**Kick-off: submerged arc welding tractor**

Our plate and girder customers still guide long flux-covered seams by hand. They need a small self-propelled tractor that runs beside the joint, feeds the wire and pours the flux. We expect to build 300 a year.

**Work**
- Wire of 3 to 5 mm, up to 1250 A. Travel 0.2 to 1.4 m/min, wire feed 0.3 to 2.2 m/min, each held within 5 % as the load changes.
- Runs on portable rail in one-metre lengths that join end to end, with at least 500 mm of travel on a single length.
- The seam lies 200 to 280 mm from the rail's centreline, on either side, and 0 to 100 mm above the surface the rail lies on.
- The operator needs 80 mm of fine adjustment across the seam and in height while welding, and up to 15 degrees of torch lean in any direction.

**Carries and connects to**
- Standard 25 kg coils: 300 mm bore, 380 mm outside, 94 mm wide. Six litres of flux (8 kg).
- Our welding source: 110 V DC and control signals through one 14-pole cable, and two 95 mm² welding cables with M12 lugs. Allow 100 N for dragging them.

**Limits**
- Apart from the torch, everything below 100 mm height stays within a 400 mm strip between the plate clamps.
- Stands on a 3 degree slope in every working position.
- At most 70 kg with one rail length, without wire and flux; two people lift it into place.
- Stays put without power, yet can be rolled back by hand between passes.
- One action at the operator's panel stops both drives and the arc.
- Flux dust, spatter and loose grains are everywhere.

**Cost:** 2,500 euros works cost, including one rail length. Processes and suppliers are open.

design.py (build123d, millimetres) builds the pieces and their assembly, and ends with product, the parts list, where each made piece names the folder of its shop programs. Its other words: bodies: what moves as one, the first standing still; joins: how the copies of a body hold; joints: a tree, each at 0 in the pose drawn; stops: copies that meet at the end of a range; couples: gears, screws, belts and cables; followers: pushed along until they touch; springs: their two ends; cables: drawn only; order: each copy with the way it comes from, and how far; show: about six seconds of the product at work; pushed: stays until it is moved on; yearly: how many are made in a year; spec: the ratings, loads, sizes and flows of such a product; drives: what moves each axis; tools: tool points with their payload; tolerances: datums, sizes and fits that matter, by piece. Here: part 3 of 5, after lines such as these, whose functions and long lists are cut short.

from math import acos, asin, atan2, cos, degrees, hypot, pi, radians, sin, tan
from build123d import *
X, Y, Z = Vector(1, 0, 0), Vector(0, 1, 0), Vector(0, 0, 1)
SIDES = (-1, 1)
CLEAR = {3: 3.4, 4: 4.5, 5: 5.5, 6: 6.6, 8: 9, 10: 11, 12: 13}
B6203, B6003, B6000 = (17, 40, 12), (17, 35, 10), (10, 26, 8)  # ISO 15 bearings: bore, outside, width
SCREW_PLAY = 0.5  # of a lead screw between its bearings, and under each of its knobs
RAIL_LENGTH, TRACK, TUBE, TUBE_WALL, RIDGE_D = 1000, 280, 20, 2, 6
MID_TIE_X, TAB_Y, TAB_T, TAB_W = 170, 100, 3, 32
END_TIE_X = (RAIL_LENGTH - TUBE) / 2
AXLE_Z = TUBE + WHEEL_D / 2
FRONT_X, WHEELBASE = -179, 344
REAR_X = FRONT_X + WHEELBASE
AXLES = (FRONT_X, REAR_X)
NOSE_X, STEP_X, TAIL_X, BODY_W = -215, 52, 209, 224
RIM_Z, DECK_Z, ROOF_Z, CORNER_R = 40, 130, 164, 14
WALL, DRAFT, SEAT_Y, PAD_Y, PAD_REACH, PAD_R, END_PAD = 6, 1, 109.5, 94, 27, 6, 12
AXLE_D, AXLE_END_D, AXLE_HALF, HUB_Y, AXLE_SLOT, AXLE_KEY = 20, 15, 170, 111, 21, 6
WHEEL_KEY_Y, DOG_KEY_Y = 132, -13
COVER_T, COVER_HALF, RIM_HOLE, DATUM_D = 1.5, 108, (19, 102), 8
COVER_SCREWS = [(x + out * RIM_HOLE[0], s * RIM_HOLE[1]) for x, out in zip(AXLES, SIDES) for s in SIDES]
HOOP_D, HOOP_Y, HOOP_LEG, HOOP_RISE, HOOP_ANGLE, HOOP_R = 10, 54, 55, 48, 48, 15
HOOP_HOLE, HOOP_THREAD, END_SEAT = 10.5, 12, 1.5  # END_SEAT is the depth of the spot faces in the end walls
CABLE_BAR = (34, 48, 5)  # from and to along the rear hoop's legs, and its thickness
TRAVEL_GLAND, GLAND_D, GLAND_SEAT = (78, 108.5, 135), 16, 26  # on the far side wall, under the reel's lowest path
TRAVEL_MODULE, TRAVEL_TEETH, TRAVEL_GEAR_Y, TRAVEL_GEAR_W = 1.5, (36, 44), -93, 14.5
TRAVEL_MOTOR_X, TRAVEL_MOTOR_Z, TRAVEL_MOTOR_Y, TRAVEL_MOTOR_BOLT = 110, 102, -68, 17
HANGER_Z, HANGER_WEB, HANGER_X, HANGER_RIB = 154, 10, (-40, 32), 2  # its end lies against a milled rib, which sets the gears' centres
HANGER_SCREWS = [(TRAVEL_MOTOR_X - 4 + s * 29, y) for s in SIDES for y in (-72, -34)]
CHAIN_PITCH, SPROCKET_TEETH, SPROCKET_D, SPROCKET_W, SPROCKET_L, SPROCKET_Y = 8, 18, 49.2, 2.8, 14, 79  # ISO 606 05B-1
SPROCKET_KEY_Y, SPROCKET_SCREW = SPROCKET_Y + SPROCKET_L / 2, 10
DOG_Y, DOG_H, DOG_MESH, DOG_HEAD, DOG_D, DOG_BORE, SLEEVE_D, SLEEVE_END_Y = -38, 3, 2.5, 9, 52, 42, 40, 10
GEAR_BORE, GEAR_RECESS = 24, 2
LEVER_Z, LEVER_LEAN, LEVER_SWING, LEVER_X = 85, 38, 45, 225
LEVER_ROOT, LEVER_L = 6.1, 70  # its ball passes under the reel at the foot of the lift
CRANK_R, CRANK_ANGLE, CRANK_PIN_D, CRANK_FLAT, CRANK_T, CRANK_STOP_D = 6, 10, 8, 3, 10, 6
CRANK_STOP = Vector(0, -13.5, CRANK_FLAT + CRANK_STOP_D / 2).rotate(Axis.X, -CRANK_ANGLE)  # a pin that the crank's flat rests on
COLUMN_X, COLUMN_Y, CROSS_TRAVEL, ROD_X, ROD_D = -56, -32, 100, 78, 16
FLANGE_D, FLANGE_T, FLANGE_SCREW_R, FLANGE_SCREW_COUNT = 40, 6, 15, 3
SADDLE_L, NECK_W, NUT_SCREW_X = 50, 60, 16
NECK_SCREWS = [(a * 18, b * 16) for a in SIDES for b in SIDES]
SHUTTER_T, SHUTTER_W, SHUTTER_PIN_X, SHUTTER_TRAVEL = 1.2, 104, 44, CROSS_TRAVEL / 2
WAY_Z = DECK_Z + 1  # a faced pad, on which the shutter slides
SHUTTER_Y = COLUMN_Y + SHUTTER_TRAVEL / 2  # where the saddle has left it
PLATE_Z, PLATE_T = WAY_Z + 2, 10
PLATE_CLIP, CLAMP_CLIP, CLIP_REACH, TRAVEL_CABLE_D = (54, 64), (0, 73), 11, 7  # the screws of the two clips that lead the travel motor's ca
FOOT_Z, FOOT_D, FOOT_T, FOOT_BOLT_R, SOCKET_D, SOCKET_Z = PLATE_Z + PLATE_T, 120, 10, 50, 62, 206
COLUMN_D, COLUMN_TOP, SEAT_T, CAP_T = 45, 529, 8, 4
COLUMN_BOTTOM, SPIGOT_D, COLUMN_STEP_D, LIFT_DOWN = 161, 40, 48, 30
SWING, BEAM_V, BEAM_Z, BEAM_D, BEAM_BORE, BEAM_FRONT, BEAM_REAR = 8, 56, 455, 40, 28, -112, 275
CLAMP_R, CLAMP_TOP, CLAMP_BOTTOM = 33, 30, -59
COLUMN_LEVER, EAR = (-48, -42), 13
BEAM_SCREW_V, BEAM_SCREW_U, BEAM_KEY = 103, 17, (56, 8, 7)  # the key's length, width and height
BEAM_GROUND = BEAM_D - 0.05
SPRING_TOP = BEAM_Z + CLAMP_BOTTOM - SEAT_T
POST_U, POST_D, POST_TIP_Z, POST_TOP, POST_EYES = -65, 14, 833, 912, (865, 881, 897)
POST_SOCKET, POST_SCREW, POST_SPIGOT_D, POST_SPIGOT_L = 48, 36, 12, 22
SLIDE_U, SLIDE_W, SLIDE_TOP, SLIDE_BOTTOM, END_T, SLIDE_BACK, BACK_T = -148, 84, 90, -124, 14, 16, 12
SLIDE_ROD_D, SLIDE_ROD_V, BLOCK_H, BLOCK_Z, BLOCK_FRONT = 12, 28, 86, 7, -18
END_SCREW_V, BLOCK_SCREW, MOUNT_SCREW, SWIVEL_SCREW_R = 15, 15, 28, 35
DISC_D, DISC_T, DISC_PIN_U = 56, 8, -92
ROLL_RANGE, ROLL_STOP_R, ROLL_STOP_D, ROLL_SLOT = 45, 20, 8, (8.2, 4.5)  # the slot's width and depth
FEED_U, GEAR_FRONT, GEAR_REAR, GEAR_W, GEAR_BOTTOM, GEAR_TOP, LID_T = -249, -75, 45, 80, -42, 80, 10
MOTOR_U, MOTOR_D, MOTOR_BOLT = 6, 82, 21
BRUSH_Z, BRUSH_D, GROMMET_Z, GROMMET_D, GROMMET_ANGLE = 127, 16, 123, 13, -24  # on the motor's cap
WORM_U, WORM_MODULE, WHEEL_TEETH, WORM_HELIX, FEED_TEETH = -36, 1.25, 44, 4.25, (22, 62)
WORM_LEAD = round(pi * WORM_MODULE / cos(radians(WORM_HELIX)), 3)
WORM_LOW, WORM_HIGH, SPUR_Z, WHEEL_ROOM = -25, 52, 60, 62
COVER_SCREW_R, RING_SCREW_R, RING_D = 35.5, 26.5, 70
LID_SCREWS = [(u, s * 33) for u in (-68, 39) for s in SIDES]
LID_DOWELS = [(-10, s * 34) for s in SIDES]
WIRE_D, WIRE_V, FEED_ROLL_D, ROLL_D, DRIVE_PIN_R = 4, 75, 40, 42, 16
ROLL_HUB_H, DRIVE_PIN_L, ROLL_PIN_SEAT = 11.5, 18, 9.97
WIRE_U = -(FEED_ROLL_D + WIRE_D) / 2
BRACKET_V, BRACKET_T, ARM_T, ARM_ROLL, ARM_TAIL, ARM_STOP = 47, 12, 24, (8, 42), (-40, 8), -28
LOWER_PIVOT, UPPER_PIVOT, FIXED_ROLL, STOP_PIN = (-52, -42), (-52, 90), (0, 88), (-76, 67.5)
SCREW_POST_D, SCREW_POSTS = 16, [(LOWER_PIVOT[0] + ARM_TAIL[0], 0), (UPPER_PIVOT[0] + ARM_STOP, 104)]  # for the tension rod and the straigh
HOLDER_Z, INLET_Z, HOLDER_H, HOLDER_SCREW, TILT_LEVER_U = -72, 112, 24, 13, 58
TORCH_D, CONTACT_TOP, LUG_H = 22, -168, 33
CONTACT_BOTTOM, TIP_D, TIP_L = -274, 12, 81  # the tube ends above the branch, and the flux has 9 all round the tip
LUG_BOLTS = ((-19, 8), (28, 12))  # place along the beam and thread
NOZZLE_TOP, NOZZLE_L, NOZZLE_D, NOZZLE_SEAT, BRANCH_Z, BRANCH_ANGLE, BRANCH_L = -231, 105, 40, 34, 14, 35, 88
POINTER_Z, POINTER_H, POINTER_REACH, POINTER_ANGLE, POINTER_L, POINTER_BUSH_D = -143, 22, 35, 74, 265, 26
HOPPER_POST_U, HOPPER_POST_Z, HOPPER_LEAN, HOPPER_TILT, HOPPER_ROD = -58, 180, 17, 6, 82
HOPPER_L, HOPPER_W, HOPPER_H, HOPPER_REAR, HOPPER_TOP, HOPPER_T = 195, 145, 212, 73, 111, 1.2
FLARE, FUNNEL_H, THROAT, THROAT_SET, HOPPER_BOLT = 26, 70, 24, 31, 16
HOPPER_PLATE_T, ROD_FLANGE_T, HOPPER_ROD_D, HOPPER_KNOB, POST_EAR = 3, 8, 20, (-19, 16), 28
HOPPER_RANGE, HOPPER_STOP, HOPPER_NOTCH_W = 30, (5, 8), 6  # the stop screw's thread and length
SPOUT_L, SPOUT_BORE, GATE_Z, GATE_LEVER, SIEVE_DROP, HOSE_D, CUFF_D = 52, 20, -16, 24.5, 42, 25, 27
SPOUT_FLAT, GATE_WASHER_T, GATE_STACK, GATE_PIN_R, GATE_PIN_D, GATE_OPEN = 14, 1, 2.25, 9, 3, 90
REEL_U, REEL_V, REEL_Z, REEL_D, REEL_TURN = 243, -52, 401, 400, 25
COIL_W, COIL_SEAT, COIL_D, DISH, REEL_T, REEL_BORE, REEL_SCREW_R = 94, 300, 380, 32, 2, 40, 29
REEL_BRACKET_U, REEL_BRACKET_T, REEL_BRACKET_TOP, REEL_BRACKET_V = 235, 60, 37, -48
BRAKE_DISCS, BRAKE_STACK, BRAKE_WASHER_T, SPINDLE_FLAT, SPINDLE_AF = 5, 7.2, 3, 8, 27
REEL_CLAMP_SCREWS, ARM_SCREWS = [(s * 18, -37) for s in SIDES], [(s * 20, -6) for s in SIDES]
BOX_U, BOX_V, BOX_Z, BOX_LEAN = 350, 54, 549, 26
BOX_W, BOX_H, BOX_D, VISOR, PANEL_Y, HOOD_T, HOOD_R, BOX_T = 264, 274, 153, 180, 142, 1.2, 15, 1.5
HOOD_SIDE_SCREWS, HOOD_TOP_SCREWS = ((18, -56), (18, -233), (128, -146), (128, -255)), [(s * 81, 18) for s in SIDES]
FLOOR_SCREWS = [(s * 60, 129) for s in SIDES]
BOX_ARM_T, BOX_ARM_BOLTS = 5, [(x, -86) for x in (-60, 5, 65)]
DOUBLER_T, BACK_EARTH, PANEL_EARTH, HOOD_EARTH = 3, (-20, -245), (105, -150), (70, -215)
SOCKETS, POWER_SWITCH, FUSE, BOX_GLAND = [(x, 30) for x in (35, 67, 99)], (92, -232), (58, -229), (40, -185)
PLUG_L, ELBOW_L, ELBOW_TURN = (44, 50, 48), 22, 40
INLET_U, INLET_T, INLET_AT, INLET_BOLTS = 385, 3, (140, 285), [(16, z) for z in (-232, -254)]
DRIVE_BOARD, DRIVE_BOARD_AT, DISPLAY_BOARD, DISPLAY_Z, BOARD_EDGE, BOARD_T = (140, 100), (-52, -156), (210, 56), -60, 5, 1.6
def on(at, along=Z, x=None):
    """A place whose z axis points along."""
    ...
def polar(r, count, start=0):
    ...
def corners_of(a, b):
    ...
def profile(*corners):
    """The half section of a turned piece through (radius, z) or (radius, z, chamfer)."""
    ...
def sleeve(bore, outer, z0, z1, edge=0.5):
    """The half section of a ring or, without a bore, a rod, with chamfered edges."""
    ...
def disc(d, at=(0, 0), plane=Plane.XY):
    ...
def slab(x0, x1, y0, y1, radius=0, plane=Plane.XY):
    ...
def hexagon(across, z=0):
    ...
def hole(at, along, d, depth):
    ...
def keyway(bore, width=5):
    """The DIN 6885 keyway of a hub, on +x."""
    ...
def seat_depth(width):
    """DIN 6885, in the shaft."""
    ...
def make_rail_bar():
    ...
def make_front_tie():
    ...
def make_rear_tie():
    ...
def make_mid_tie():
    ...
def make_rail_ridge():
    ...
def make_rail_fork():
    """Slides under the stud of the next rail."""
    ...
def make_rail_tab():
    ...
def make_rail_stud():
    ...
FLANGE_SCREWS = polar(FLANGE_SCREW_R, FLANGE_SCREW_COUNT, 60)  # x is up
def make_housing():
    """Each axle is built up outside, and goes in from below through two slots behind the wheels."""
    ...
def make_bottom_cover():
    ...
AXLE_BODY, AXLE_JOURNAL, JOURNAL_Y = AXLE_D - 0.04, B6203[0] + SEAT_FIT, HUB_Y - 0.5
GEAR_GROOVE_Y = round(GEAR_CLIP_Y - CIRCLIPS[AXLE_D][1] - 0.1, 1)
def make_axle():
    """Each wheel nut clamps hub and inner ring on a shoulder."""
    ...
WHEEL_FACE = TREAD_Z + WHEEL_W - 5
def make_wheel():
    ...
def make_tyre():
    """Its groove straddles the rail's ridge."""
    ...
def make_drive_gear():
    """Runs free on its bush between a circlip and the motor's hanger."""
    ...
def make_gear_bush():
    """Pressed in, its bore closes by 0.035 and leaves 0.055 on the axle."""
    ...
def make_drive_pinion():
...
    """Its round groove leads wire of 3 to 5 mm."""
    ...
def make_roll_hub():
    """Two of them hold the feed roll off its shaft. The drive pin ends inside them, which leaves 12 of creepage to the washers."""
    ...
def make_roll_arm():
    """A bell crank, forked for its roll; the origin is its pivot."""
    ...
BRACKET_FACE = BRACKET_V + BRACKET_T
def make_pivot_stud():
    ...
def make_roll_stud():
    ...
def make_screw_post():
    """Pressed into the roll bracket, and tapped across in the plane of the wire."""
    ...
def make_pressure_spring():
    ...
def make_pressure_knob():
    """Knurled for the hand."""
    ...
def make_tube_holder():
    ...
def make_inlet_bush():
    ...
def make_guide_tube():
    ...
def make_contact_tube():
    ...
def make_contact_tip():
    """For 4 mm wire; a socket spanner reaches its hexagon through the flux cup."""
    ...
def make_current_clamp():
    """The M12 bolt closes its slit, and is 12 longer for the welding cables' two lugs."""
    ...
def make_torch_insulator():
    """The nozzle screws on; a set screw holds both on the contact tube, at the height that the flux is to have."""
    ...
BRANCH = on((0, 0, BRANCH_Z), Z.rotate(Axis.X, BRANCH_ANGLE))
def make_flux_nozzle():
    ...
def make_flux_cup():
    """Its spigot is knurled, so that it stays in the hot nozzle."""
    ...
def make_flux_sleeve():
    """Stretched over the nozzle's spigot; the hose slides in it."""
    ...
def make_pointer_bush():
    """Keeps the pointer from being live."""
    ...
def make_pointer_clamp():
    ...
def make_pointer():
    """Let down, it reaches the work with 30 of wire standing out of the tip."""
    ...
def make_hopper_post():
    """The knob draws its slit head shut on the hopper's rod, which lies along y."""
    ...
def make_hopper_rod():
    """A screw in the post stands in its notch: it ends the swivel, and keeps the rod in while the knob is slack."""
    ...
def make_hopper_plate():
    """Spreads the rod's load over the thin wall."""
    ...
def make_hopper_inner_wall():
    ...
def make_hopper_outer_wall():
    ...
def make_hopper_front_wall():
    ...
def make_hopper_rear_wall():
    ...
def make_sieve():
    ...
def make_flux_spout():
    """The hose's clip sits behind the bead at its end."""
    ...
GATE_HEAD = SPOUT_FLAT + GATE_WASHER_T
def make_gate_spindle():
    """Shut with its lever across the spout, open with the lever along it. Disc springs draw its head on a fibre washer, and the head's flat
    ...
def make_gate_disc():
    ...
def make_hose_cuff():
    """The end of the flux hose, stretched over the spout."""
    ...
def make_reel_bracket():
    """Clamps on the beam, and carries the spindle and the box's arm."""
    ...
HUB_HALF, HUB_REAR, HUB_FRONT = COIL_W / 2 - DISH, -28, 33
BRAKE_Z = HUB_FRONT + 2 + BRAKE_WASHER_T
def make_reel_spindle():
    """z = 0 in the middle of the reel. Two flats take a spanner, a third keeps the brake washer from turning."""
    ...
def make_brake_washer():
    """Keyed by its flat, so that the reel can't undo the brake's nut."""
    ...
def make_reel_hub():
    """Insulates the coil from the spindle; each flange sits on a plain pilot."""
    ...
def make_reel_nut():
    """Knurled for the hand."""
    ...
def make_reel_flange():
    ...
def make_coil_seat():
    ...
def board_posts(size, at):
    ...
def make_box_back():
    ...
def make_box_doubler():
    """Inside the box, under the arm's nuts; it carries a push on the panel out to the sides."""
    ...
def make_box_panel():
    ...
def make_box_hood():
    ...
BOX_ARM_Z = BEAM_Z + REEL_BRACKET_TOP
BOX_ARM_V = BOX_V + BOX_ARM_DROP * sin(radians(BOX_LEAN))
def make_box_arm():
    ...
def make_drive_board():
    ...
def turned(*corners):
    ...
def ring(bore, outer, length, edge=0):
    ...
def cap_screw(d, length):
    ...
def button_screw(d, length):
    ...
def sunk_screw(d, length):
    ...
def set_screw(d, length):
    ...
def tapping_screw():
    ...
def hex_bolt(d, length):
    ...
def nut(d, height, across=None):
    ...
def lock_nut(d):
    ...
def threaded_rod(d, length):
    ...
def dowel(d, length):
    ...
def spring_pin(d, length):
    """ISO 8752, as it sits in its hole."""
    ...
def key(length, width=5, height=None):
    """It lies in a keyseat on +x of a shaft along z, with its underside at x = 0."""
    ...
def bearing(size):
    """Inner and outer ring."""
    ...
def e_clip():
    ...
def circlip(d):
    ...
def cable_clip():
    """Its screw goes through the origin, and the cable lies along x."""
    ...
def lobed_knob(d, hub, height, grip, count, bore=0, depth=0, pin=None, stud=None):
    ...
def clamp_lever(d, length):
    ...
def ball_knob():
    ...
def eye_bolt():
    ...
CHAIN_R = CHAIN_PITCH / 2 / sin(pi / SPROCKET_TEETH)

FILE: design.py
def sprocket():
    with BuildPart() as part:
        with BuildSketch():
            Circle(SPROCKET_D / 2)
            with PolarLocations(CHAIN_R, SPROCKET_TEETH):
                Circle(2.55, mode=Mode.SUBTRACT)
                Polygon((-1.1, -2.3), (2, -3.7), (2, 3.7), (-1.1, 2.3), align=None, mode=Mode.SUBTRACT)
        extrude(amount=SPROCKET_W)
        extrude(disc(30), SPROCKET_L)
        hole((0, 0, 0), Z, AXLE_D, SPROCKET_L)
        extrude(keyway(AXLE_D, AXLE_KEY), SPROCKET_L, mode=Mode.SUBTRACT)
        hole((0, 0, SPROCKET_SCREW), -X, 6, 15)
    return part.part


def chain():
    with BuildPart() as part:
        for d, half, mode in ((2 * CHAIN_R + 7.1, 4.3, Mode.ADD), (2 * CHAIN_R - 7.1, 4.3, Mode.SUBTRACT), (SPROCKET_D, 1.5, Mode.SUBTRACT)):
            with BuildSketch():
                SlotCenterToCenter(WHEELBASE, d)
            extrude(amount=half, both=True, mode=mode)
    return part.part


def wheel_gap(z, hob):
    """A gap of the worm wheel in the plane z: what the worm's thread, cut to the radius hob, sweeps there as both turn."""
    rolling, lead, slope = -WORM_U - WORM_R, WORM_LEAD / 2 / pi, tan(radians(20))
    floor = WORM_R - (hob**2 - z**2) ** 0.5

    def flank(side, height):
        y = WORM_R - height
        r = hypot(y, z)
        along = lead * asin(z / r) + side * ((WORM_LEAD - WORM_GAP) / 2 - (r - WORM_ROOT) * slope + 0.06)
        touch = -height / (lead * z / r**2 + side * slope * y / r)
        return hypot(rolling + height, touch), atan2(touch, rolling + height) - (touch - along) / rolling

    at = lambda r, a: (r * cos(a), r * sin(a), z)
    left, right = ([flank(side, floor + (2 - floor) * k / 2) for k in range(3)] for side in SIDES)
    feet = [at(rolling + floor - 0.05, side[0][1]) for side in (left, right)]
    left, right = ([at(*p) for p in side] for side in (left, right))
    return Face(Wire([Edge.make_three_point_arc(*left), Edge.make_line(left[2], right[2]), Edge.make_three_point_arc(*right[::-1]), *Wire.make_polygon([right[0], *feet[::-1], left[0]], close=False).edges()]))


def worm_wheel():
    """Throated, so that it wraps a quarter of the way round the worm and bears along lines: 245 MPa at 12 N m."""
    half, outer = 5.5, -WORM_U - WORM_R + 1.7 * WORM_MODULE
    with BuildPart() as gap:
        loft([wheel_gap(half * k / 2, WORM_TIP + 0.2 * WORM_MODULE) for k in (-2.02, -1, 0, 1, 2.02)])
    with BuildPart() as part:
        revolve(sleeve(0, 2 * outer, -half, half, 0), Axis.Z)
        Torus(-WORM_U, WORM_R - WORM_MODULE, mode=Mode.SUBTRACT)
        with PolarLocations(0, WHEEL_TEETH, 180 / WHEEL_TEETH):
            add(gap.part, mode=Mode.SUBTRACT)
        revolve(sleeve(0, 32, -12, 14), Axis.Z)
        hole((0, 0, -12), Z, B6003[0], 26)
        extrude(keyway(B6003[0]), 14, both=True, mode=Mode.SUBTRACT)
    return part.part


def travel_motor():
    """Reducer and motor along -z from the mounting face."""
    with BuildPart() as part:
        revolve(profile((6.2, 3), (11.97, 3), (11.97, 0), (32, 0, 1), (32, -58, 1), (30, -58), (30, -140, 3), (0, -140), (0, -20), (6.2, -20)), Axis.Z)
        for x, y in corners_of(TRAVEL_MOTOR_BOLT, TRAVEL_MOTOR_BOLT):
            hole((x, y, 0), -Z, 5, 12)
    return part.part


def motor_shaft(corners, pin_d, pin_z):
    with BuildPart() as part:
        revolve(profile(*corners), Axis.Z)
        hole((-7, 0, pin_z), X, pin_d, 14)
    return part.part


def feed_motor_flange():
    with BuildPart() as part:
        revolve(profile((4.05, -3), (19.98, -3), (19.98, 0), (MOTOR_D / 2 - 2, 0), (MOTOR_D / 2 - 2, 14), (MOTOR_D / 2, 14), (MOTOR_D / 2, 24), (4.05, 24)), Axis.Z)
        for x, y in corners_of(MOTOR_BOLT, MOTOR_BOLT):
            hole((x, y, 0), Z, 5, 12)
    return part.part


def feed_motor_cap():
    with BuildPart() as part:
        revolve(profile((4.05, 105), (42.5, 105), (42.5, 109), (MOTOR_D / 2, 109), (MOTOR_D / 2, 146, 3), (16, 147), (14, 153, 1.5), (0, 153), (0, 141), (4.05, 141)), Axis.Z)
        for turn, z, d in ((-90, BRUSH_Z, BRUSH_D), (0, GROMMET_Z, GROMMET_D), (90, BRUSH_Z, BRUSH_D)):
            out = X.rotate(Axis.Z, GROMMET_ANGLE + turn)
            hole(out * (MOTOR_D / 2 - 2) + Z * z, out, d, 3)
    return part.part


def lead_screw(d, half, journal, ends, pins, pin_d):
    with BuildPart() as part:
        revolve(profile((0, ends[0]), (journal / 2, ends[0], 0.5), (journal / 2, -half), (d / 2, -half), (d / 2, half), (journal / 2, half), (journal / 2, ends[1], 0.5), (0, ends[1])), Axis.Z)
        for z in pins:
            hole((-d, 0, z), X, pin_d, 2 * d)
    return part.part


def flange_nut():
    with BuildPart() as part:
        revolve(profile((8.05, -30), (10.98, -30, 0.5), (10.98, 0), (21, 0), (21, 6), (8.05, 6)), Axis.Z)
        for s in SIDES:
            hole((s * NUT_SCREW_X, 0, 0), Z, CLEAR[5], 6)
    return part.part


def wire_coil():
    """25 kg, layer wound, with its four tie wires."""
    turns, w = 23, COIL_W / 2
    with BuildPart() as part:
        with BuildSketch(Plane.XZ):
            Polygon((COIL_SEAT / 2, 5 - w), (COIL_SEAT / 2 + 5, -w), (COIL_D / 2 - 2, -w), (COIL_D / 2 - 2, w), (COIL_SEAT / 2 + 5, w), (COIL_SEAT / 2, w - 5), align=None)
            with Locations((COIL_D / 2 - 2, 0)), GridLocations(0, (COIL_W - 4.1) / (turns - 1), 1, turns):
                Circle(WIRE_D / 2)
        revolve(axis=Axis.Z)
        for k in range(4):
            extrude(slab(COIL_SEAT / 2 - 2, COIL_D / 2 + 2, 0.3 - w, w - 0.3, 6, Plane.XZ.rotated((0, 0, 45 + 90 * k))), 1.25, both=True)
    return part.part


def disc_springs(bore, outer, t, count, stack):
    """DIN 2093, stacked in series."""
    seams = [k * stack / count for k in range(count + 1)]
    rims = lambda r, z: [(r, max(z - t, 0)), (r, min(z + t, stack))]
    outside = [p for k, z in enumerate(seams) for p in ([(bore / 2 + 0.4, z)] if k % 2 else rims(outer / 2, z))]
    inside = [p for k, z in enumerate(seams) for p in (rims(bore / 2, z) if k % 2 else [(outer / 2 - 0.4, z)])]
    return turned(*outside, *inside[::-1])


def gland():
    with BuildPart() as part:
        revolve(profile((5, -8), (8, -8), (8, 3), (7.6, 3), (7.6, 5.5), (10.6, 5.5), (10.6, 19), (7.6, 25), (5, 25)), Axis.Z)
        extrude(hexagon(19), 3.5)
        hole((0, 0, 0), Z, 10, 4)
    return part.part


def panel_part(d, behind, *head):
    """A threaded barrel through the sheet at z = 0, with its head outside."""
    return turned((0, -behind), (d / 2, -behind), (d / 2, 0), *head)


def socket(d):
    return panel_part(d, 10, (d / 2 + 1.5, 0), (d / 2 + 1.5, 2), (d / 2, 2), (d / 2, 8), (0, 8))


def plug(d, length, elbow=0):
    """Its ring nut, shell and boot; an elbow leaves along -x."""
    r = d / 2
    with BuildPart() as part:
        revolve(profile((r, 2.5), (r + 1.5, 2.5), (r + 1.5, 14), (r, 14), (r, length - 10), (r - 2.5 + bool(elbow), length), (0, length), (0, 8), (r, 8)), Axis.Z)
        if elbow:
            with Locations((0, 0, length)):
                Sphere(r - 1)
            extrude(disc(d - 3, (0, length), Plane.YZ), -elbow)
    return part.part


def toggle():
    """Put in from behind, against the sheet at z = 0."""
    with BuildPart() as part:
        extrude(slab(-14, 14, -8, 8), -24)
        revolve(profile((0, 0), (6, 0), (6, 11), (1.8, 11), (3, 27, 1), (0, 27)), Axis.Z)
    return part.part


def hose_clip():
    with BuildPart() as part:
        revolve(sleeve(CUFF_D, CUFF_D + 1.6, 0, 9, 0), Axis.Z)
        extrude(slab(CUFF_D / 2 + 0.4, CUFF_D / 2 + 8, -10, 10, 1), 9)
    return part.part


# ---------------------------------------------------------------- frames

COLUMN = Pos(COLUMN_X, COLUMN_Y, 0)
BEAM = COLUMN * Rot(0, 0, SWING)
SLIDE = BEAM * Pos(SLIDE_U, BEAM_V, BEAM_Z)
GEAR = BEAM * Pos(FEED_U, BEAM_V, BEAM_Z)
TORCH = GEAR * Pos(WIRE_U, WIRE_V, 0)
NOZZLE = TORCH * Pos(0, 0, NOZZLE_TOP - NOZZLE_L)
POINTER = TORCH * Pos(0, 0, POINTER_Z) * Rot(0, 0, POINTER_ANGLE)
POST = GEAR * Pos(HOPPER_POST_U, 0, HOPPER_POST_Z) * Rot(HOPPER_LEAN, 0, 0)
HOPPER = POST * Pos(0, -HOPPER_ROD, 0) * Rot(0, HOPPER_TILT, 0)
BIN = HOPPER * Pos(HOPPER_REAR - HOPPER_L / 2, -HOPPER_W / 2, HOPPER_TOP - HOPPER_H)
SPOUT = BIN * Pos(HOPPER_L / 2 - THROAT_SET, 0, -FUNNEL_H)
GATE = SPOUT * on((0, 0, GATE_Z), X, Z)
REEL = BEAM * on((REEL_U, REEL_V, REEL_Z), -Y) * Rot(0, 0, REEL_TURN)
HANGER = BEAM * Pos(REEL_BRACKET_U, BEAM_V, BEAM_Z)
BOX = BEAM * Pos(BOX_U, BOX_V, BOX_Z) * Rot(BOX_LEAN, 0, 0)
INLET = BEAM * on((INLET_U + INLET_T, *INLET_AT), X)
AXLE = [on((x, 0, AXLE_Z), Y, Z) for x in AXLES]
HUBS = [on((x, s * HUB_Y, AXLE_Z), Y * s, Z) for x in AXLES for s in SIDES]
ROD_ENDS = [on((COLUMN_X + a * ROD_X, s * SEAT_Y, AXLE_Z), Y * s, Z) for a in SIDES for s in SIDES]
SCREW_ENDS = [on((COLUMN_X, s * SEAT_Y, AXLE_Z), Y * s, Z) for s in SIDES]
HOOPS = [on((NOSE_X + END_SEAT, 0, AXLE_Z), Z, -X), on((TAIL_X - END_SEAT, 0, AXLE_Z))]
MESH = degrees(atan2(TRAVEL_MOTOR_X - REAR_X, TRAVEL_MOTOR_Z - AXLE_Z))
PINION = on((TRAVEL_MOTOR_X, TRAVEL_MOTOR_Y, TRAVEL_MOTOR_Z), -Y, Z.rotate(Axis.Y, MESH + 180 + (180 + MESH * TRAVEL_TEETH[1]) / TRAVEL_TEETH[0]))
CRANK = on((CRANK_X, 0, LEVER_Z), X, -Z.rotate(Axis.X, -CRANK_ANGLE))
LEVER = on((LEVER_X, 0, LEVER_Z), X, Z.rotate(Axis.X, -LEVER_LEAN))
FEED = GEAR * on((0, 0, 0), Y)
WORM = GEAR * Pos(WORM_U, 0, 0)
MOTOR = GEAR * Pos(MOTOR_U, 0, GEAR_TOP + LID_T)
ROTOR = MOTOR * Rot(0, 0, 180 + 180 / FEED_TEETH[0])
ARMS = [GEAR * on((u, WIRE_V, z), Y * s) for (u, z), s in ((LOWER_PIVOT, -1), (UPPER_PIVOT, 1))]
IDLERS = [*[arm * Pos(*ARM_ROLL) for arm in ARMS], GEAR * on((FIXED_ROLL[0], WIRE_V, FIXED_ROLL[1]), Y)]
TENSION = GEAR * Pos(SCREW_POSTS[0][0], WIRE_V, 0)
GLAND = on(TRAVEL_GLAND, Y)
CLIPS = [COLUMN * Pos(*PLATE_CLIP, FOOT_Z), BEAM * on((*CLAMP_CLIP, BEAM_Z - CLAMP_TOP), -Z)]
TAIL_LOW, TAIL_HIGH = LOWER_PIVOT[1] + ARM_TAIL[1] - 7, UPPER_PIVOT[1] - ARM_TAIL[1] + 7
KNOB_Y, WIRE_END, WIRE_TOP = SEAT_Y + 16 + SCREW_PLAY, CONTACT_BOTTOM - TIP_L - 24, INLET_Z + HOLDER_H + 8
SCREW_Z = sum(END_Z) / 2


def on_back(x, z, y=0):
    return BOX * on((x, y, z), -Y)


def on_panel(x, z, y=0):
    return BOX * on((x, PANEL_Y + y, z), Y)


def on_floor(x, y):
    return BOX * on((x, y, -BOX_H), -Z)


INSIDE = on((0, 0, -BOX_T), -Z)  # from a sheet's outer face to its inner one
EARTHS = [on_back(*BACK_EARTH) * INSIDE, on_panel(*PANEL_EARTH) * INSIDE * Rot(0, 0, 180), BOX * on((HOOD_T - BOX_W / 2, *HOOD_EARTH), X, -Z)]
EARTH_WASHER_T = 0.6
SENSE_PLUG = on_floor(*SOCKETS[2]) * Rot(0, 0, ELBOW_TURN)
BRUSHES = [MOTOR * Rot(0, 0, GROMMET_ANGLE + s * 90) * on((MOTOR_D / 2 - 2, 0, BRUSH_Z), X) for s in SIDES]
GROMMET = MOTOR * Rot(0, 0, GROMMET_ANGLE) * on((MOTOR_D / 2 - 2, 0, GROMMET_Z), X)

if __name__ == "__main__":
    rail_bar, mid_tie, ridge, tab, axle, wheel, tyre = make_rail_bar(), make_mid_tie(), make_rail_ridge(), make_rail_tab(), make_axle(), make_wheel(), make_tyre()
    collar, hoop, guide_rod, rod_cap, screw_bush, column_washer = make_hoop_collar(), make_hoop(), make_guide_rod(), make_rod_cap(), make_screw_bush(), make_column_washer()
    slide_end, slide_rod, roll_hub, idler, arm, pivot, holder = make_slide_end(), make_slide_rod(), make_roll_hub(), make_idler_roll(), make_roll_arm(), make_pivot_stud(), make_tube_holder()
    flange, screw_post, toothed, clip = make_reel_flange(), make_screw_post(), sprocket(), e_clip()
    saddle_bush = turned((ROD_D / 2 + 0.03, -2, 0.3), (12, -2), (12, 0), (10.02, 0), (10.02, 18, 0.3), (ROD_D / 2 + 0.03, 18, 0.3))
    axle_rings, shaft_rings, small_rings = bearing(B6203), bearing(B6003), bearing(B6000)
    side_knob, switch, tapping = lobed_knob(60, 24, 33, 17, 10, 12, 24, (4, 8)), toggle(), tapping_screw()
    button = panel_part(22, 40, (14.5, 0), (14.5, 9), (11, 9), (11, 13, 1), (0, 13))
    assembly = Compound(children=[
        *[on((0, s * TRACK / 2, TUBE / 2), Z, X * -s) * rail_bar for s in SIDES],  # Rail bar
        on((-END_TIE_X, 0, TUBE / 2), Z, -Y) * make_front_tie(),  # Front tie-1
        on((END_TIE_X, 0, TUBE / 2), Z, Y) * make_rear_tie(),  # Rear tie-1
        *[on((s * MID_TIE_X, 0, TUBE / 2), Z, Y) * mid_tie for s in SIDES],  # Mid tie
        *[Pos(0, s * TRACK / 2, TUBE + RIDGE_D / 2) * ridge for s in SIDES],  # Rail ridge
        Pos(-END_TIE_X, 0, TUBE) * make_rail_fork(),  # Rail fork-1
        *[Pos(s * END_TIE_X, s * TAB_Y, TUBE) * tab for s in SIDES],  # Rail tab
        Pos(END_TIE_X, 0, TUBE) * make_rail_stud(),  # Rail stud-1

        Pos(0, 0, RIM_Z) * make_housing(),  # Housing-1
        Pos(0, 0, RIM_Z - COVER_T) * make_bottom_cover(),  # Bottom cover-1
        *[on((x, y, RIM_Z - COVER_T), -Z) * button_screw(5, 10) for x, y in COVER_SCREWS],  # Bottom screw
        *[at * hoop for at in HOOPS],  # Hoop
        *[at * on((0, s * HOOP_Y, 0), X) * collar for at in HOOPS for s in SIDES],  # Hoop collar
        HOOPS[1] * Pos(0, 0, -HOOP_D / 2 - CABLE_BAR[2]) * make_cable_bar(),  # Cable bar-1
        *[at * on((END_SEAT - END_PAD, s * HOOP_Y, 0), -X) * nut(10, 5) for at in HOOPS for s in SIDES],  # Hoop nut
        GLAND * gland(),  # Carriage gland-1
        *[at * axle for at in AXLE],  # Axle
        *[at * Pos(0, 0, -B6203[2]) * axle_rings[0] for at in HUBS],  # Axle bearing inner
        *[at * Pos(0, 0, -B6203[2]) * axle_rings[1] for at in HUBS],  # Axle bearing outer
        *[at * wheel for at in HUBS],  # Wheel
        *[at * Pos(0, 0, TRACK / 2 - HUB_Y) * tyre for at in HUBS],  # Tyre
        *[at * Pos(AXLE_END_D / 2 - 3, 0, WHEEL_KEY_Y - HUB_Y) * key(25) for at in HUBS],  # Wheel key
        *[at * Pos(0, 0, WHEEL_FACE) * ring(13, 24, 2.5) for at in HUBS],  # Wheel washer
        *[at * Pos(0, 0, WHEEL_FACE + 2.5) * lock_nut(12) for at in HUBS],  # Wheel nut
        *[at * Pos(0, 0, SPROCKET_Y) * toothed for at in AXLE],  # Sprocket
        *[at * Pos(AXLE_D / 2 - seat_depth(AXLE_KEY), 0, SPROCKET_KEY_Y) * key(SPROCKET_L, AXLE_KEY) for at in AXLE],  # Sprocket key
        *[at * on((-AXLE_BODY / 2 - 6, 0, SPROCKET_Y + SPROCKET_SCREW), -X) * set_screw(6, 6) for at in AXLE],  # Sprocket screw
        on((sum(AXLES) / 2, SPROCKET_Y + SPROCKET_W / 2, AXLE_Z), Y) * chain(),  # Chain-1
        AXLE[1] * Pos(0, 0, TRAVEL_GEAR_Y) * make_drive_gear(),  # Drive gear-1
        AXLE[1] * Pos(0, 0, TRAVEL_GEAR_Y + GEAR_RECESS) * make_gear_bush(),  # Gear bush-1
        AXLE[1] * Pos(0, 0, GEAR_GROOVE_Y + 0.05) * circlip(AXLE_D),  # Gear clip-1
        AXLE[1] * Pos(0, 0, DOG_Y) * make_dog_sleeve(),  # Dog sleeve-1
        AXLE[1] * Pos(AXLE_D / 2 - seat_depth(AXLE_KEY), 0, DOG_KEY_Y) * key(32, AXLE_KEY),  # Sliding key-1
        AXLE[1] * Pos(0, 0, SLEEVE_END_Y) * make_clutch_spring(),  # Clutch spring-1
        Pos(TRAVEL_MOTOR_X, TRAVEL_MOTOR_Y, TRAVEL_MOTOR_Z) * make_motor_hanger(),  # Motor hanger-1
        *[Pos(x, y, ROOF_Z) * button_screw(6, 20) for x, y in HANGER_SCREWS],  # Hanger screw
        on((TRAVEL_MOTOR_X, TRAVEL_MOTOR_Y, TRAVEL_MOTOR_Z), -Y) * travel_motor(),  # Travel motor-1
        *[on((TRAVEL_MOTOR_X + x, TRAVEL_MOTOR_Y - HANGER_WEB, TRAVEL_MOTOR_Z + z), -Y) * sunk_screw(5, 20) for x, z in corners_of(TRAVEL_MOTOR_BOLT, TRAVEL_MOTOR_BOLT)],  # Travel motor screw
        PINION * motor_shaft([(0, -19.9), (5.99, -19.9), (5.99, 35, 0.5), (0, 35)], 4, 30.5),  # Travel motor shaft-1
        PINION * Pos(0, 0, 11.5) * make_drive_pinion(),  # Drive pinion-1
        PINION * on((-12, 0, 30.5), X) * spring_pin(4, 24),  # Pinion pin-1
        on((TAIL_X - END_SEAT, 0, LEVER_Z), X) * make_clutch_bush(),  # Clutch bush-1
        on(CRANK_STOP + (CRANK_X - 5, 0, LEVER_Z), X) * dowel(CRANK_STOP_D, 16),  # Crank stop-1
        CRANK * make_clutch_crank(),  # Clutch crank-1
        CRANK * Pos(CRANK_R, 0, -CRANK_T - 5.5) * dowel(CRANK_PIN_D, 12),  # Crank pin-1
        LEVER * make_lever_hub(),  # Lever hub-1
        LEVER * on((0, -14, 0), Y) * spring_pin(4, 28),  # Lever pin-1
        LEVER * on((LEVER_ROOT, 0, 0), X) * make_clutch_lever(),  # Clutch lever-1
        LEVER * on((LEVER_ROOT + LEVER_L - 12, 0, 0), X) * ball_knob(),  # Ball knob-1

        *[on((COLUMN_X + s * ROD_X, 0, AXLE_Z), Y) * guide_rod for s in SIDES],  # Guide rod

        *[at * rod_cap for at in ROD_ENDS],  # Rod cap
        *[at * Pos(0, 0, FLANGE_T) * button_screw(6, 16) for at in ROD_ENDS],  # Rod screw
        *[at * screw_bush for at in SCREW_ENDS],  # Screw bush
        *[at * Pos(x, y, FLANGE_T) * button_screw(4, 12) for at in ROD_ENDS + SCREW_ENDS for x, y in FLANGE_SCREWS],  # Flange screw
        on((COLUMN_X, 0, AXLE_Z), Y, Z) * lead_screw(16, SEAT_Y - 10.5 - SCREW_PLAY / 2, 11.98, [s * (KNOB_Y + 23.5) for s in SIDES], [s * (KNOB_Y + 8) for s in SIDES], 4),  # Cross screw-1
        *[at * Pos(0, 0, KNOB_Y - SEAT_Y) * side_knob for at in SCREW_ENDS],  # Side knob
        *[at * on((-12, 0, KNOB_Y - SEAT_Y + 8), X) * spring_pin(4, 24) for at in SCREW_ENDS],  # Side knob pin
        COLUMN * Pos(0, 0, AXLE_Z) * make_saddle(),  # Saddle-1
        *[COLUMN * on((a * ROD_X, s * SADDLE_L / 2, AXLE_Z), Y * -s) * saddle_bush for a in SIDES for s in SIDES],  # Saddle bush
        COLUMN * on((0, -SADDLE_L / 2, AXLE_Z), -Y) * flange_nut(),  # Cross nut-1
        *[COLUMN * on((s * NUT_SCREW_X, -SADDLE_L / 2 - 6, AXLE_Z), -Y) * cap_screw(5, 16) for s in SIDES],  # Cross nut screw
        *[Pos(COLUMN_X + s * SHUTTER_PIN_X, 0, WAY_Z + SHUTTER_T - 8) * spring_pin(3, 8) for s in SIDES],  # Shutter pin
        Pos(COLUMN_X, SHUTTER_Y, WAY_Z) * make_slot_shutter(),  # Slot shutter-1
        COLUMN * Pos(0, 0, PLATE_Z) * make_slide_plate(),  # Slide plate-1
        *[COLUMN * Pos(x, y, FOOT_Z) * sunk_screw(8, 25) for x, y in NECK_SCREWS],  # Plate screw
        COLUMN * Pos(0, 0, FOOT_Z) * make_column_foot(),  # Column foot-1
        *[COLUMN * Pos(x, y, FOOT_Z + FOOT_T) * ring(8.4, 16, 1.6) for x, y in polar(FOOT_BOLT_R, 4, 45)],  # Foot washer
        *[COLUMN * Pos(x, y, FOOT_Z + FOOT_T + 1.6) * cap_screw(8, 20) for x, y in polar(FOOT_BOLT_R, 4, 45)],  # Foot bolt
        COLUMN * Pos(0, 0, COLUMN_BOTTOM) * make_column(),  # Column-1
        *[COLUMN * Pos(0, 0, z) * column_washer for z in (COLUMN_BOTTOM - 1 - CAP_T, COLUMN_TOP)],  # Column washer
        COLUMN * on((0, 0, COLUMN_BOTTOM - 1 - CAP_T), -Z) * cap_screw(12, 25),  # Column screw-1
        COLUMN * Pos(0, 0, COLUMN_TOP + CAP_T) * Rot(0, 0, 25) * eye_bolt(),  # Lifting eye-1
        COLUMN * Pos(0, 0, SOCKET_Z) * make_lower_seat(),  # Lower seat-1
        COLUMN * Pos(0, 0, SOCKET_Z + SEAT_T) * make_column_spring(),  # Column spring-1
        COLUMN * Pos(0, 0, SPRING_TOP) * make_upper_seat(),  # Upper seat-1

        BEAM * Pos(0, 0, BEAM_Z) * make_cross_clamp(),  # Cross clamp-1
        BEAM * on((COLUMN_LEVER[0], EAR, BEAM_Z + COLUMN_LEVER[1]), Y, -Z) * clamp_lever(10, 25),  # Column lever-1
        *[BEAM * Pos(s * BEAM_SCREW_U, BEAM_SCREW_V, BEAM_Z + EAR) * cap_screw(8, 25) for s in SIDES],  # Beam screw
        *[at * cable_clip() for at in CLIPS],  # Cable clip
        *[at * Pos(0, 0, 1.6) * button_screw(4, 8) for at in CLIPS],  # Cable clip screw
        BEAM * on((BEAM_FRONT, BEAM_V, BEAM_Z), X, Z) * make_beam(),  # Beam-1
        BEAM * on((0, BEAM_V, BEAM_Z + BEAM_D / 2 - seat_depth(BEAM_KEY[1])), X, Z) * key(*BEAM_KEY),  # Beam key-1
        BEAM * on((BEAM_FRONT, BEAM_V, BEAM_Z), X) * make_swivel_disc(),  # Swivel disc-1
        BEAM * on((DISC_PIN_U, BEAM_V - 18, BEAM_Z), Y) * spring_pin(8, 36),  # Disc pin-1
        BEAM * on((POST_U, BEAM_V, BEAM_Z), X, Z) * make_post_collar(),  # Post collar-1
        BEAM * on((POST_U, BEAM_V, BEAM_Z - BEAM_GROUND / 2 - 10), -Z) * set_screw(8, 10),  # Collar screw-1
        BEAM * on((POST_U, BEAM_V + POST_D / 2 + 9.98, BEAM_Z + POST_SCREW), Y) * set_screw(6, 10),  # Post screw-1
        BEAM * Pos(POST_U, BEAM_V, BEAM_Z + BEAM_D / 2) * make_guide_post(),  # Guide post-1
        BEAM * Pos(POST_U, BEAM_V, POST_TIP_Z) * Rot(0, 0, -18) * make_guide_tip(),  # Guide tip-1

        SLIDE * on((SLIDE_BACK + BACK_T, 0, 0), X) * make_pressure_plate(),  # Pressure plate-1
        SLIDE * on((SLIDE_BACK + BACK_T + 16, -SWIVEL_SCREW_R, 0), X) * cap_screw(6, 25),  # Swivel screw-1
        SLIDE * on((SLIDE_BACK + BACK_T + 16, SWIVEL_SCREW_R, 0), X) * clamp_lever(6, 25),  # Swivel lever-1
        SLIDE * on((SLIDE_BACK, 0, 0), X) * make_slide_back(),  # Slide back-1
        SLIDE * on((SLIDE_BACK, 0, -ROLL_STOP_R), X) * dowel(ROLL_STOP_D, 16),  # Roll stop-1
        *[SLIDE * on((0, 0, z), Z * s) * slide_end for z, s in zip(END_Z, SIDES)],  # Slide end
        *[SLIDE * on((SLIDE_BACK + BACK_T, v, z), X) * sunk_screw(6, 25) for v, z in END_SCREWS],  # Slide end screw
        *[SLIDE * Pos(0, s * SLIDE_ROD_V, END_Z[0] - 7.9) * slide_rod for s in SIDES],  # Slide rod
        SLIDE * Pos(0, 0, SCREW_Z) * lead_screw(12, END_Z[1] - SCREW_Z - SCREW_PLAY / 2, 7.95, (SLIDE_BOTTOM - SCREW_Z, SLIDE_TOP + 22 - SCREW_Z), [SLIDE_TOP + 9 - SCREW_Z], 3),  # Head screw-1
        SLIDE * Pos(0, 0, SLIDE_TOP + SCREW_PLAY) * lobed_knob(63, 18, 36, 13, 12, 8, 22, (3, 9 - SCREW_PLAY)),  # Handwheel-1
        SLIDE * on((-9, 0, SLIDE_TOP + 9), X) * spring_pin(3, 18),  # Handwheel pin-1
        SLIDE * Pos(0, 0, BLOCK_Z) * make_slide_block(),  # Slide block-1
        SLIDE * Pos(0, 0, BLOCK_Z - BLOCK_H / 2) * ring(12.1, 20, 20, 0.4),  # Head nut-1
        SLIDE * on((BLOCK_FRONT, 0, BLOCK_Z - BLOCK_H / 2 + 10), -X) * set_screw(5, 8),  # Head nut screw-1
        *[SLIDE * on((SLIDE_BACK - 8, v, BLOCK_Z + z), X) * cap_screw(6, 40) for v, z in corners_of(BLOCK_SCREW, BLOCK_SCREW)],  # Block screw
        GEAR * on((GEAR_REAR, 0, BLOCK_Z), X) * make_head_mount(),  # Head mount-1
        *[GEAR * on((GEAR_REAR + 10, v, BLOCK_Z + z), X) * cap_screw(6, 20) for v, z in corners_of(MOUNT_SCREW, MOUNT_SCREW)],  # Mount screw

        GEAR * make_gearbox(),  # Gearbox-1
        *[FEED * Pos(0, 0, z) * shaft_rings[0] for z in (-24, 24)],  # Shaft bearing inner
        *[FEED * Pos(0, 0, z) * shaft_rings[1] for z in (-24, 24)],  # Shaft bearing outer
        FEED * make_feed_shaft(),  # Feed shaft-1
        FEED * worm_wheel(),  # Worm wheel-1
        FEED * Pos(B6003[0] / 2 - 3, 0, 1) * key(20),  # Worm wheel key-1
        FEED * Pos(0, 0, -14) * ring(17.1, 22, 2),  # Shaft shim-1
        FEED * Pos(0, 0, GEAR_W / 2) * make_gearbox_cover(),  # Gearbox cover-1
        *[FEED * Pos(x, y, GEAR_W / 2 + 5) * sunk_screw(4, 14) for x, y in polar(COVER_SCREW_R, 4)],  # Gearbox cover screw
        FEED * Pos(0, 0, GEAR_W / 2 + 13) * ring(17, 28, 7, 0.3),  # Lip seal-1
        WORM * make_worm(),  # Worm-1
        *[WORM * Pos(0, 0, z) * small_rings[0] for z in (WORM_LOW - B6000[2], WORM_HIGH)],  # Worm bearing inner
        *[WORM * Pos(0, 0, z) * small_rings[1] for z in (WORM_LOW - B6000[2], WORM_HIGH)],  # Worm bearing outer
        *[WORM * Pos(0, 0, z) * Rot(0, 0, 180) * circlip(B6000[0]) for z in (WORM_LOW - B6000[2] - 1.1, SPUR_Z + 16.05)],  # Worm clip
        WORM * Pos(0, 0, GEAR_BOTTOM) * ring(0, B6000[1], 4, 0.4),  # Sealing cap-1
        WORM * Pos(0, 0, SPUR_Z) * make_feed_gear(),  # Feed gear-1
        WORM * Pos(B6000[0] / 2 - 1.8, 0, SPUR_Z + 8) * key(12, 3),  # Feed gear key-1
        GEAR * Pos(0, 0, GEAR_TOP) * make_gearbox_lid(),  # Gearbox lid-1
        *[GEAR * Pos(u, v, GEAR_TOP + LID_T) * cap_screw(5, 20) for u, v in LID_SCREWS],  # Lid screw
        *[GEAR * Pos(u, v, GEAR_TOP - 8) * dowel(4, 16) for u, v in LID_DOWELS],  # Lid dowel
        MOTOR * feed_motor_flange(),  # Feed motor flange-1
        MOTOR * Pos(0, 0, 24) * ring(50, MOTOR_D - 2, 81),  # Feed motor stator-1
        MOTOR * feed_motor_cap(),  # Feed motor cap-1
        *[at * turned((0, 0), (BRUSH_D / 2, 0), (BRUSH_D / 2, 5, 1), (0, 5)) for at in BRUSHES],  # Feed motor brush cap
        GROMMET * turned((4, 0), (GROMMET_D / 2, 0), (GROMMET_D / 2, 4), (5, 7), (4, 7)),  # Feed motor grommet-1
        ROTOR * motor_shaft([(0, -26), (3.99, -26, 0.4), (3.99, 24.3), (12, 24.3), (24, 36), (24, 94), (12, 104.7), (3.99, 104.7), (3.99, 140), (0, 140)], 3, -9),  # Feed motor rotor-1
        *[MOTOR * on((u, v, -LID_T), -Z) * sunk_screw(5, 20) for u, v in corners_of(MOTOR_BOLT, MOTOR_BOLT)],  # Feed motor screw
        ROTOR * Pos(0, 0, -26) * make_feed_pinion(),  # Feed pinion-1
        ROTOR * on((-8, 0, -9), X) * spring_pin(3, 16),  # Feed pinion pin-1
        FEED * Pos(0, 0, BRACKET_V - 2) * make_insulating_washer(),  # Insulating washer-1
        FEED * Pos(0, 0, BRACKET_V) * make_insulating_ring(),  # Insulating ring-1
        *[FEED * Pos(x, y, BRACKET_FACE - 1.8) * cap_screw(4, 20) for x, y in polar(RING_SCREW_R, 4, 45)],  # Ring screw
        FEED * Pos(0, 0, SEAL_END) * ring(15.05, 22, 1.5),  # Roll thrust washer-1
        FEED * Pos(0, 0, WIRE_V) * make_feed_roll(),  # Feed roll-1
        *[GEAR * on((0, WIRE_V, 0), Y * s) * roll_hub for s in SIDES],  # Roll hub
        FEED * Pos(4.5, 0, WIRE_V) * key(16),  # Roll key-1
        FEED * Pos(-DRIVE_PIN_R, 0, WIRE_V - DRIVE_PIN_L / 2) * spring_pin(3, DRIVE_PIN_L),  # Drive pin-1
        FEED * Pos(0, 0, WIRE_V + ROLL_HUB_H) * ring(10.5, 25, 4),  # Roll washer-1
        FEED * Pos(0, 0, ROLL_NUT_V) * lock_nut(10),  # Roll nut-1

        GEAR * on((0, BRACKET_FACE, 0), -Y) * make_roll_bracket(),  # Roll bracket-1
        GEAR * on((TILT_LEVER_U, BRACKET_V + BRACKET_T / 2, EAR), Z, Y) * clamp_lever(6, 25),  # Tilt lever-1
        *[GEAR * on((u, BRACKET_FACE, z), Y) * pivot for u, z in (LOWER_PIVOT, UPPER_PIVOT)],  # Pivot stud
        GEAR * on((FIXED_ROLL[0], BRACKET_FACE, FIXED_ROLL[1]), Y) * make_roll_stud(),  # Roll stud-1
        *[GEAR * on((u, WIRE_V + v, z), Y) * clip for (u, z), v in ((LOWER_PIVOT, ARM_T / 2 + 0.15), (UPPER_PIVOT, ARM_T / 2 + 0.15), (FIXED_ROLL, B6000[2] / 2 + 0.1))],  # Stud clip
        GEAR * on((STOP_PIN[0], BRACKET_V, STOP_PIN[1]), Y) * dowel(10, 40),  # Stop pin-1
        *[at * arm for at in ARMS],  # Roll arm
        *[at * Pos(0, 0, -ARM_T / 2) * dowel(9.995, ARM_T) for at in IDLERS[:2]],  # Roll pin
        *[at * on((0, 0, s * B6000[2] / 2), Z * s) * ring(10.1, 14, 1) for at in IDLERS[:2] for s in SIDES],  # Roll shim
        *[at * idler for at in IDLERS],  # Idler roll
        *[at * Pos(0, 0, -B6000[2] / 2) * small_rings[0] for at in IDLERS],  # Roll bearing inner
        *[at * Pos(0, 0, -B6000[2] / 2) * small_rings[1] for at in IDLERS],  # Roll bearing outer
        *[GEAR * on((u, BRACKET_FACE, z), Y) * screw_post for u, z in SCREW_POSTS],  # Screw post
        GEAR * Pos(SCREW_POSTS[1][0], WIRE_V, TAIL_HIGH + 40) * lobed_knob(32, 14, 20, 10, 8, stud=(8, 40)),  # Straightener screw-1
        TENSION * Pos(0, 0, SCREW_POST_D / 2) * threaded_rod(8, 110),  # Tension rod-1
        TENSION * on((0, 0, TAIL_LOW), -Z) * make_pressure_spring(),  # Pressure spring-1
        TENSION * on((0, 0, TAIL_LOW - SPRINGS["Pressure spring"][4]), -Z) * make_pressure_knob(),  # Pressure knob-1
        *[TORCH * Pos(0, 0, z) * holder for z in (HOLDER_Z, INLET_Z)],  # Tube holder
        *[GEAR * on((u, BRACKET_V, z), -Y) * sunk_screw(5, 20) for u, z in HOLDER_SCREWS],  # Holder screw
        TORCH * Pos(0, 0, INLET_Z + HOLDER_H) * make_inlet_bush(),  # Inlet bush-1
        TORCH * Pos(0, 0, CONTACT_TOP) * make_guide_tube(),  # Guide tube-1
        TORCH * Pos(0, 0, CONTACT_BOTTOM) * make_contact_tube(),  # Contact tube-1
        TORCH * Pos(0, 0, CONTACT_BOTTOM) * make_contact_tip(),  # Contact tip-1
        TORCH * Pos(0, 0, CONTACT_TOP - LUG_H / 2) * make_current_clamp(),  # Current clamp-1
        TORCH * on((LUG_BOLTS[0][0], 16, CONTACT_TOP - LUG_H / 2), Y) * hex_bolt(8, 45),  # Sense bolt-1
        TORCH * on((LUG_BOLTS[0][0], -16, CONTACT_TOP - LUG_H / 2), -Y) * nut(8, 6.8),  # Sense nut-1
        TORCH * on((LUG_BOLTS[1][0], -18.5, CONTACT_TOP - LUG_H / 2), -Y) * hex_bolt(12, 60),  # Lug bolt-1
        *[TORCH * on((LUG_BOLTS[1][0], s * 16, CONTACT_TOP - LUG_H / 2), Y * s) * ring(13, 24, 2.5) for s in SIDES],  # Lug washer
        TORCH * on((LUG_BOLTS[1][0], 18.5, CONTACT_TOP - LUG_H / 2), Y) * nut(12, 10.8),  # Lug nut-1
        TORCH * Pos(0, 0, NOZZLE_TOP) * make_torch_insulator(),  # Torch insulator-1
        TORCH * on((0.02 - TORCH_D / 2 - 8, 0, NOZZLE_TOP + 7), -X) * set_screw(4, 8),  # Insulator screw-1
        NOZZLE * make_flux_nozzle(),  # Flux nozzle-1
        NOZZLE * make_flux_cup(),  # Flux cup-1
        NOZZLE * BRANCH * Pos(0, 0, BRANCH_L) * make_flux_sleeve(),  # Flux sleeve-1
        POINTER * make_pointer_bush(),  # Pointer bush-1
        POINTER * make_pointer_clamp(),  # Pointer clamp-1
        POINTER * on((0.03 - POINTER_BUSH_D / 2 - 8, 0, POINTER_H / 2), -X) * set_screw(6, 8),  # Pointer clamp screw-1
        POINTER * Pos(POINTER_REACH, 0, -177) * make_pointer(),  # Pointer-1
        POINTER * on((POINTER_REACH + 15, 0, POINTER_H / 2), X) * lobed_knob(20, 10, 12, 7, 8, stud=(5, 12)),  # Pointer screw-1
        TORCH * Pos(0, 0, WIRE_END) * ring(0, WIRE_D, WIRE_TOP - WIRE_END),  # Electrode wire-1

        POST * make_hopper_post(),  # Hopper post-1
        *[GEAR * on((HOPPER_POST_U, s * 9, GEAR_TOP), -Z) * sunk_screw(6, 20) for s in SIDES],  # Hopper post screw
        POST * Pos(HOPPER_KNOB[0], 0, HOPPER_KNOB[1]) * lobed_knob(40, 16, 25, 12, 8, stud=(8, 30)),  # Hopper knob-1
        POST * Pos(0, 0, HOPPER_KNOB[1]) * button_screw(*HOPPER_STOP),  # Hopper stop-1
        POST * on((0, HOPPER_T - HOPPER_ROD, 0), Y, Z) * make_hopper_rod(),  # Hopper rod-1
        HOPPER * on((0, 0, 0), -Y) * make_hopper_plate(),  # Hopper plate-1
        *[HOPPER * on((x, -HOPPER_PLATE_T, z), -Y) * button_screw(5, 12) for x, z in corners_of(HOPPER_BOLT, HOPPER_BOLT)],  # Hopper screw
        BIN * on((0, HOPPER_W / 2, 0), Y, -X) * make_hopper_inner_wall(),  # Hopper inner wall-1
        BIN * on((0, -HOPPER_W / 2, 0), -Y, X) * make_hopper_outer_wall(),  # Hopper outer wall-1
        BIN * on((-HOPPER_L / 2, 0, 0), -X, -Y) * make_hopper_front_wall(),  # Hopper front wall-1
        BIN * on((HOPPER_L / 2, 0, 0), X, Y) * make_hopper_rear_wall(),  # Hopper rear wall-1
        BIN * Pos(0, 0, HOPPER_H - SIEVE_DROP) * make_sieve(),  # Sieve-1
        SPOUT * make_flux_spout(),  # Flux spout-1
        GATE * make_gate_spindle(),  # Gate spindle-1
        GATE * on((-1.5, 0, 0), -X) * make_gate_disc(),  # Gate disc-1
        GATE * on((-2.5, 0, 0), -X) * button_screw(3, 5),  # Gate screw-1
        GATE * on((0, -9, GATE_LEVER), Y) * dowel(4, 40),  # Gate lever-1
        *[GATE * on((0, 0, s * SPOUT_FLAT), Z * s) * ring(6.2, 12, GATE_WASHER_T) for s in SIDES],  # Gate washer
        GATE * on((0, 0, -GATE_HEAD), -Z) * disc_springs(5.2, 10, 0.4, 4, GATE_STACK),  # Gate spring-1
        GATE * on((0, 0, -GATE_HEAD - GATE_STACK), -Z) * lock_nut(5),  # Gate nut-1
        GATE * Pos(-GATE_PIN_R, 0, SPOUT_BORE / 2 + 0.5) * dowel(GATE_PIN_D, 8),  # Gate stop-1
        SPOUT * Pos(0, 0, -58) * make_hose_cuff(),  # Hose cuff-1
        SPOUT * Pos(0, 0, -46) * Rot(0, 0, -90) * hose_clip(),  # Hose clip-1

        HANGER * make_reel_bracket(),  # Reel bracket-1
        *[HANGER * Pos(u, v, REEL_BRACKET_TOP) * cap_screw(8, 55) for u, v in REEL_CLAMP_SCREWS],  # Reel bracket screw
        REEL * make_reel_spindle(),  # Reel spindle-1
        *[REEL * Pos(0, 0, z) * ring(20.3, 30, 2) for z in (HUB_REAR - 2, HUB_FRONT)],  # Friction washer
        REEL * Pos(0, 0, BRAKE_Z - BRAKE_WASHER_T) * make_brake_washer(),  # Brake washer-1
        REEL * Pos(0, 0, BRAKE_Z) * disc_springs(12.2, 25, 0.9, BRAKE_DISCS, BRAKE_STACK),  # Brake spring-1
        REEL * Pos(0, 0, BRAKE_Z + BRAKE_STACK) * lock_nut(12),  # Brake nut-1
        REEL * make_reel_hub(),  # Reel hub-1
        *[REEL * on((0, 0, s * COIL_W / 2), Z * s) * flange for s in SIDES],  # Reel flange
        REEL * Pos(0, 0, -HUB_HALF) * make_coil_seat(),  # Coil seat-1
        *[REEL * on((x, y, -HUB_HALF - REEL_T), -Z) * button_screw(6, 20) for x, y in polar(REEL_SCREW_R, 4, 45)],  # Reel screw
        REEL * Pos(-REEL_SCREW_R, 0, HUB_HALF + 7) * set_screw(6, 20),  # Reel pin-1
        REEL * Pos(0, 0, HUB_HALF + REEL_T) * make_reel_nut(),  # Reel nut-1
        REEL * wire_coil(),  # Wire coil-1

        BEAM * Pos(BOX_U, BOX_ARM_V, BOX_ARM_Z) * make_box_arm(),  # Box arm-1
        *[HANGER * Pos(u, v, REEL_BRACKET_TOP + BOX_ARM_T) * cap_screw(8, 20) for u, v in ARM_SCREWS],  # Box arm screw
        *[on_back(x, z, -BOX_ARM_T) * hex_bolt(6, 16) for x, z in BOX_ARM_BOLTS],  # Box bolt
        BOX * on((0, BOX_T, 0), Y) * make_box_doubler(),  # Box doubler-1
        *[on_back(x, z, DOUBLER_T) * INSIDE * nut(6, 5.2) for x, z in BOX_ARM_BOLTS],  # Box nut
        BOX * on((0, 0, 0), Y) * make_box_back(),  # Box back-1
        BOX * on((0, PANEL_Y, 0), -Y, -X) * make_box_panel(),  # Box panel-1
        BOX * Pos(0, 0, -HOOD_T) * make_box_hood(),  # Box hood-1
        *[BOX * on((s * BOX_W / 2, y, z), X * s) * tapping for s in SIDES for y, z in HOOD_SIDE_SCREWS],  # Hood screw
        *[BOX * Pos(x, y, 0) * tapping for x, y in HOOD_TOP_SCREWS],  # Hood screw
        *[on_floor(x, y) * tapping for x, y in FLOOR_SCREWS],  # Floor screw
        *[BOX * on((x, 0, z), Y) * ring(3, 4.2, 10) for x, z in board_posts(DRIVE_BOARD, DRIVE_BOARD_AT)],  # Drive standoff
        BOX * on((DRIVE_BOARD_AT[0], 10, DRIVE_BOARD_AT[1]), Y) * make_drive_board(),  # Drive board-1
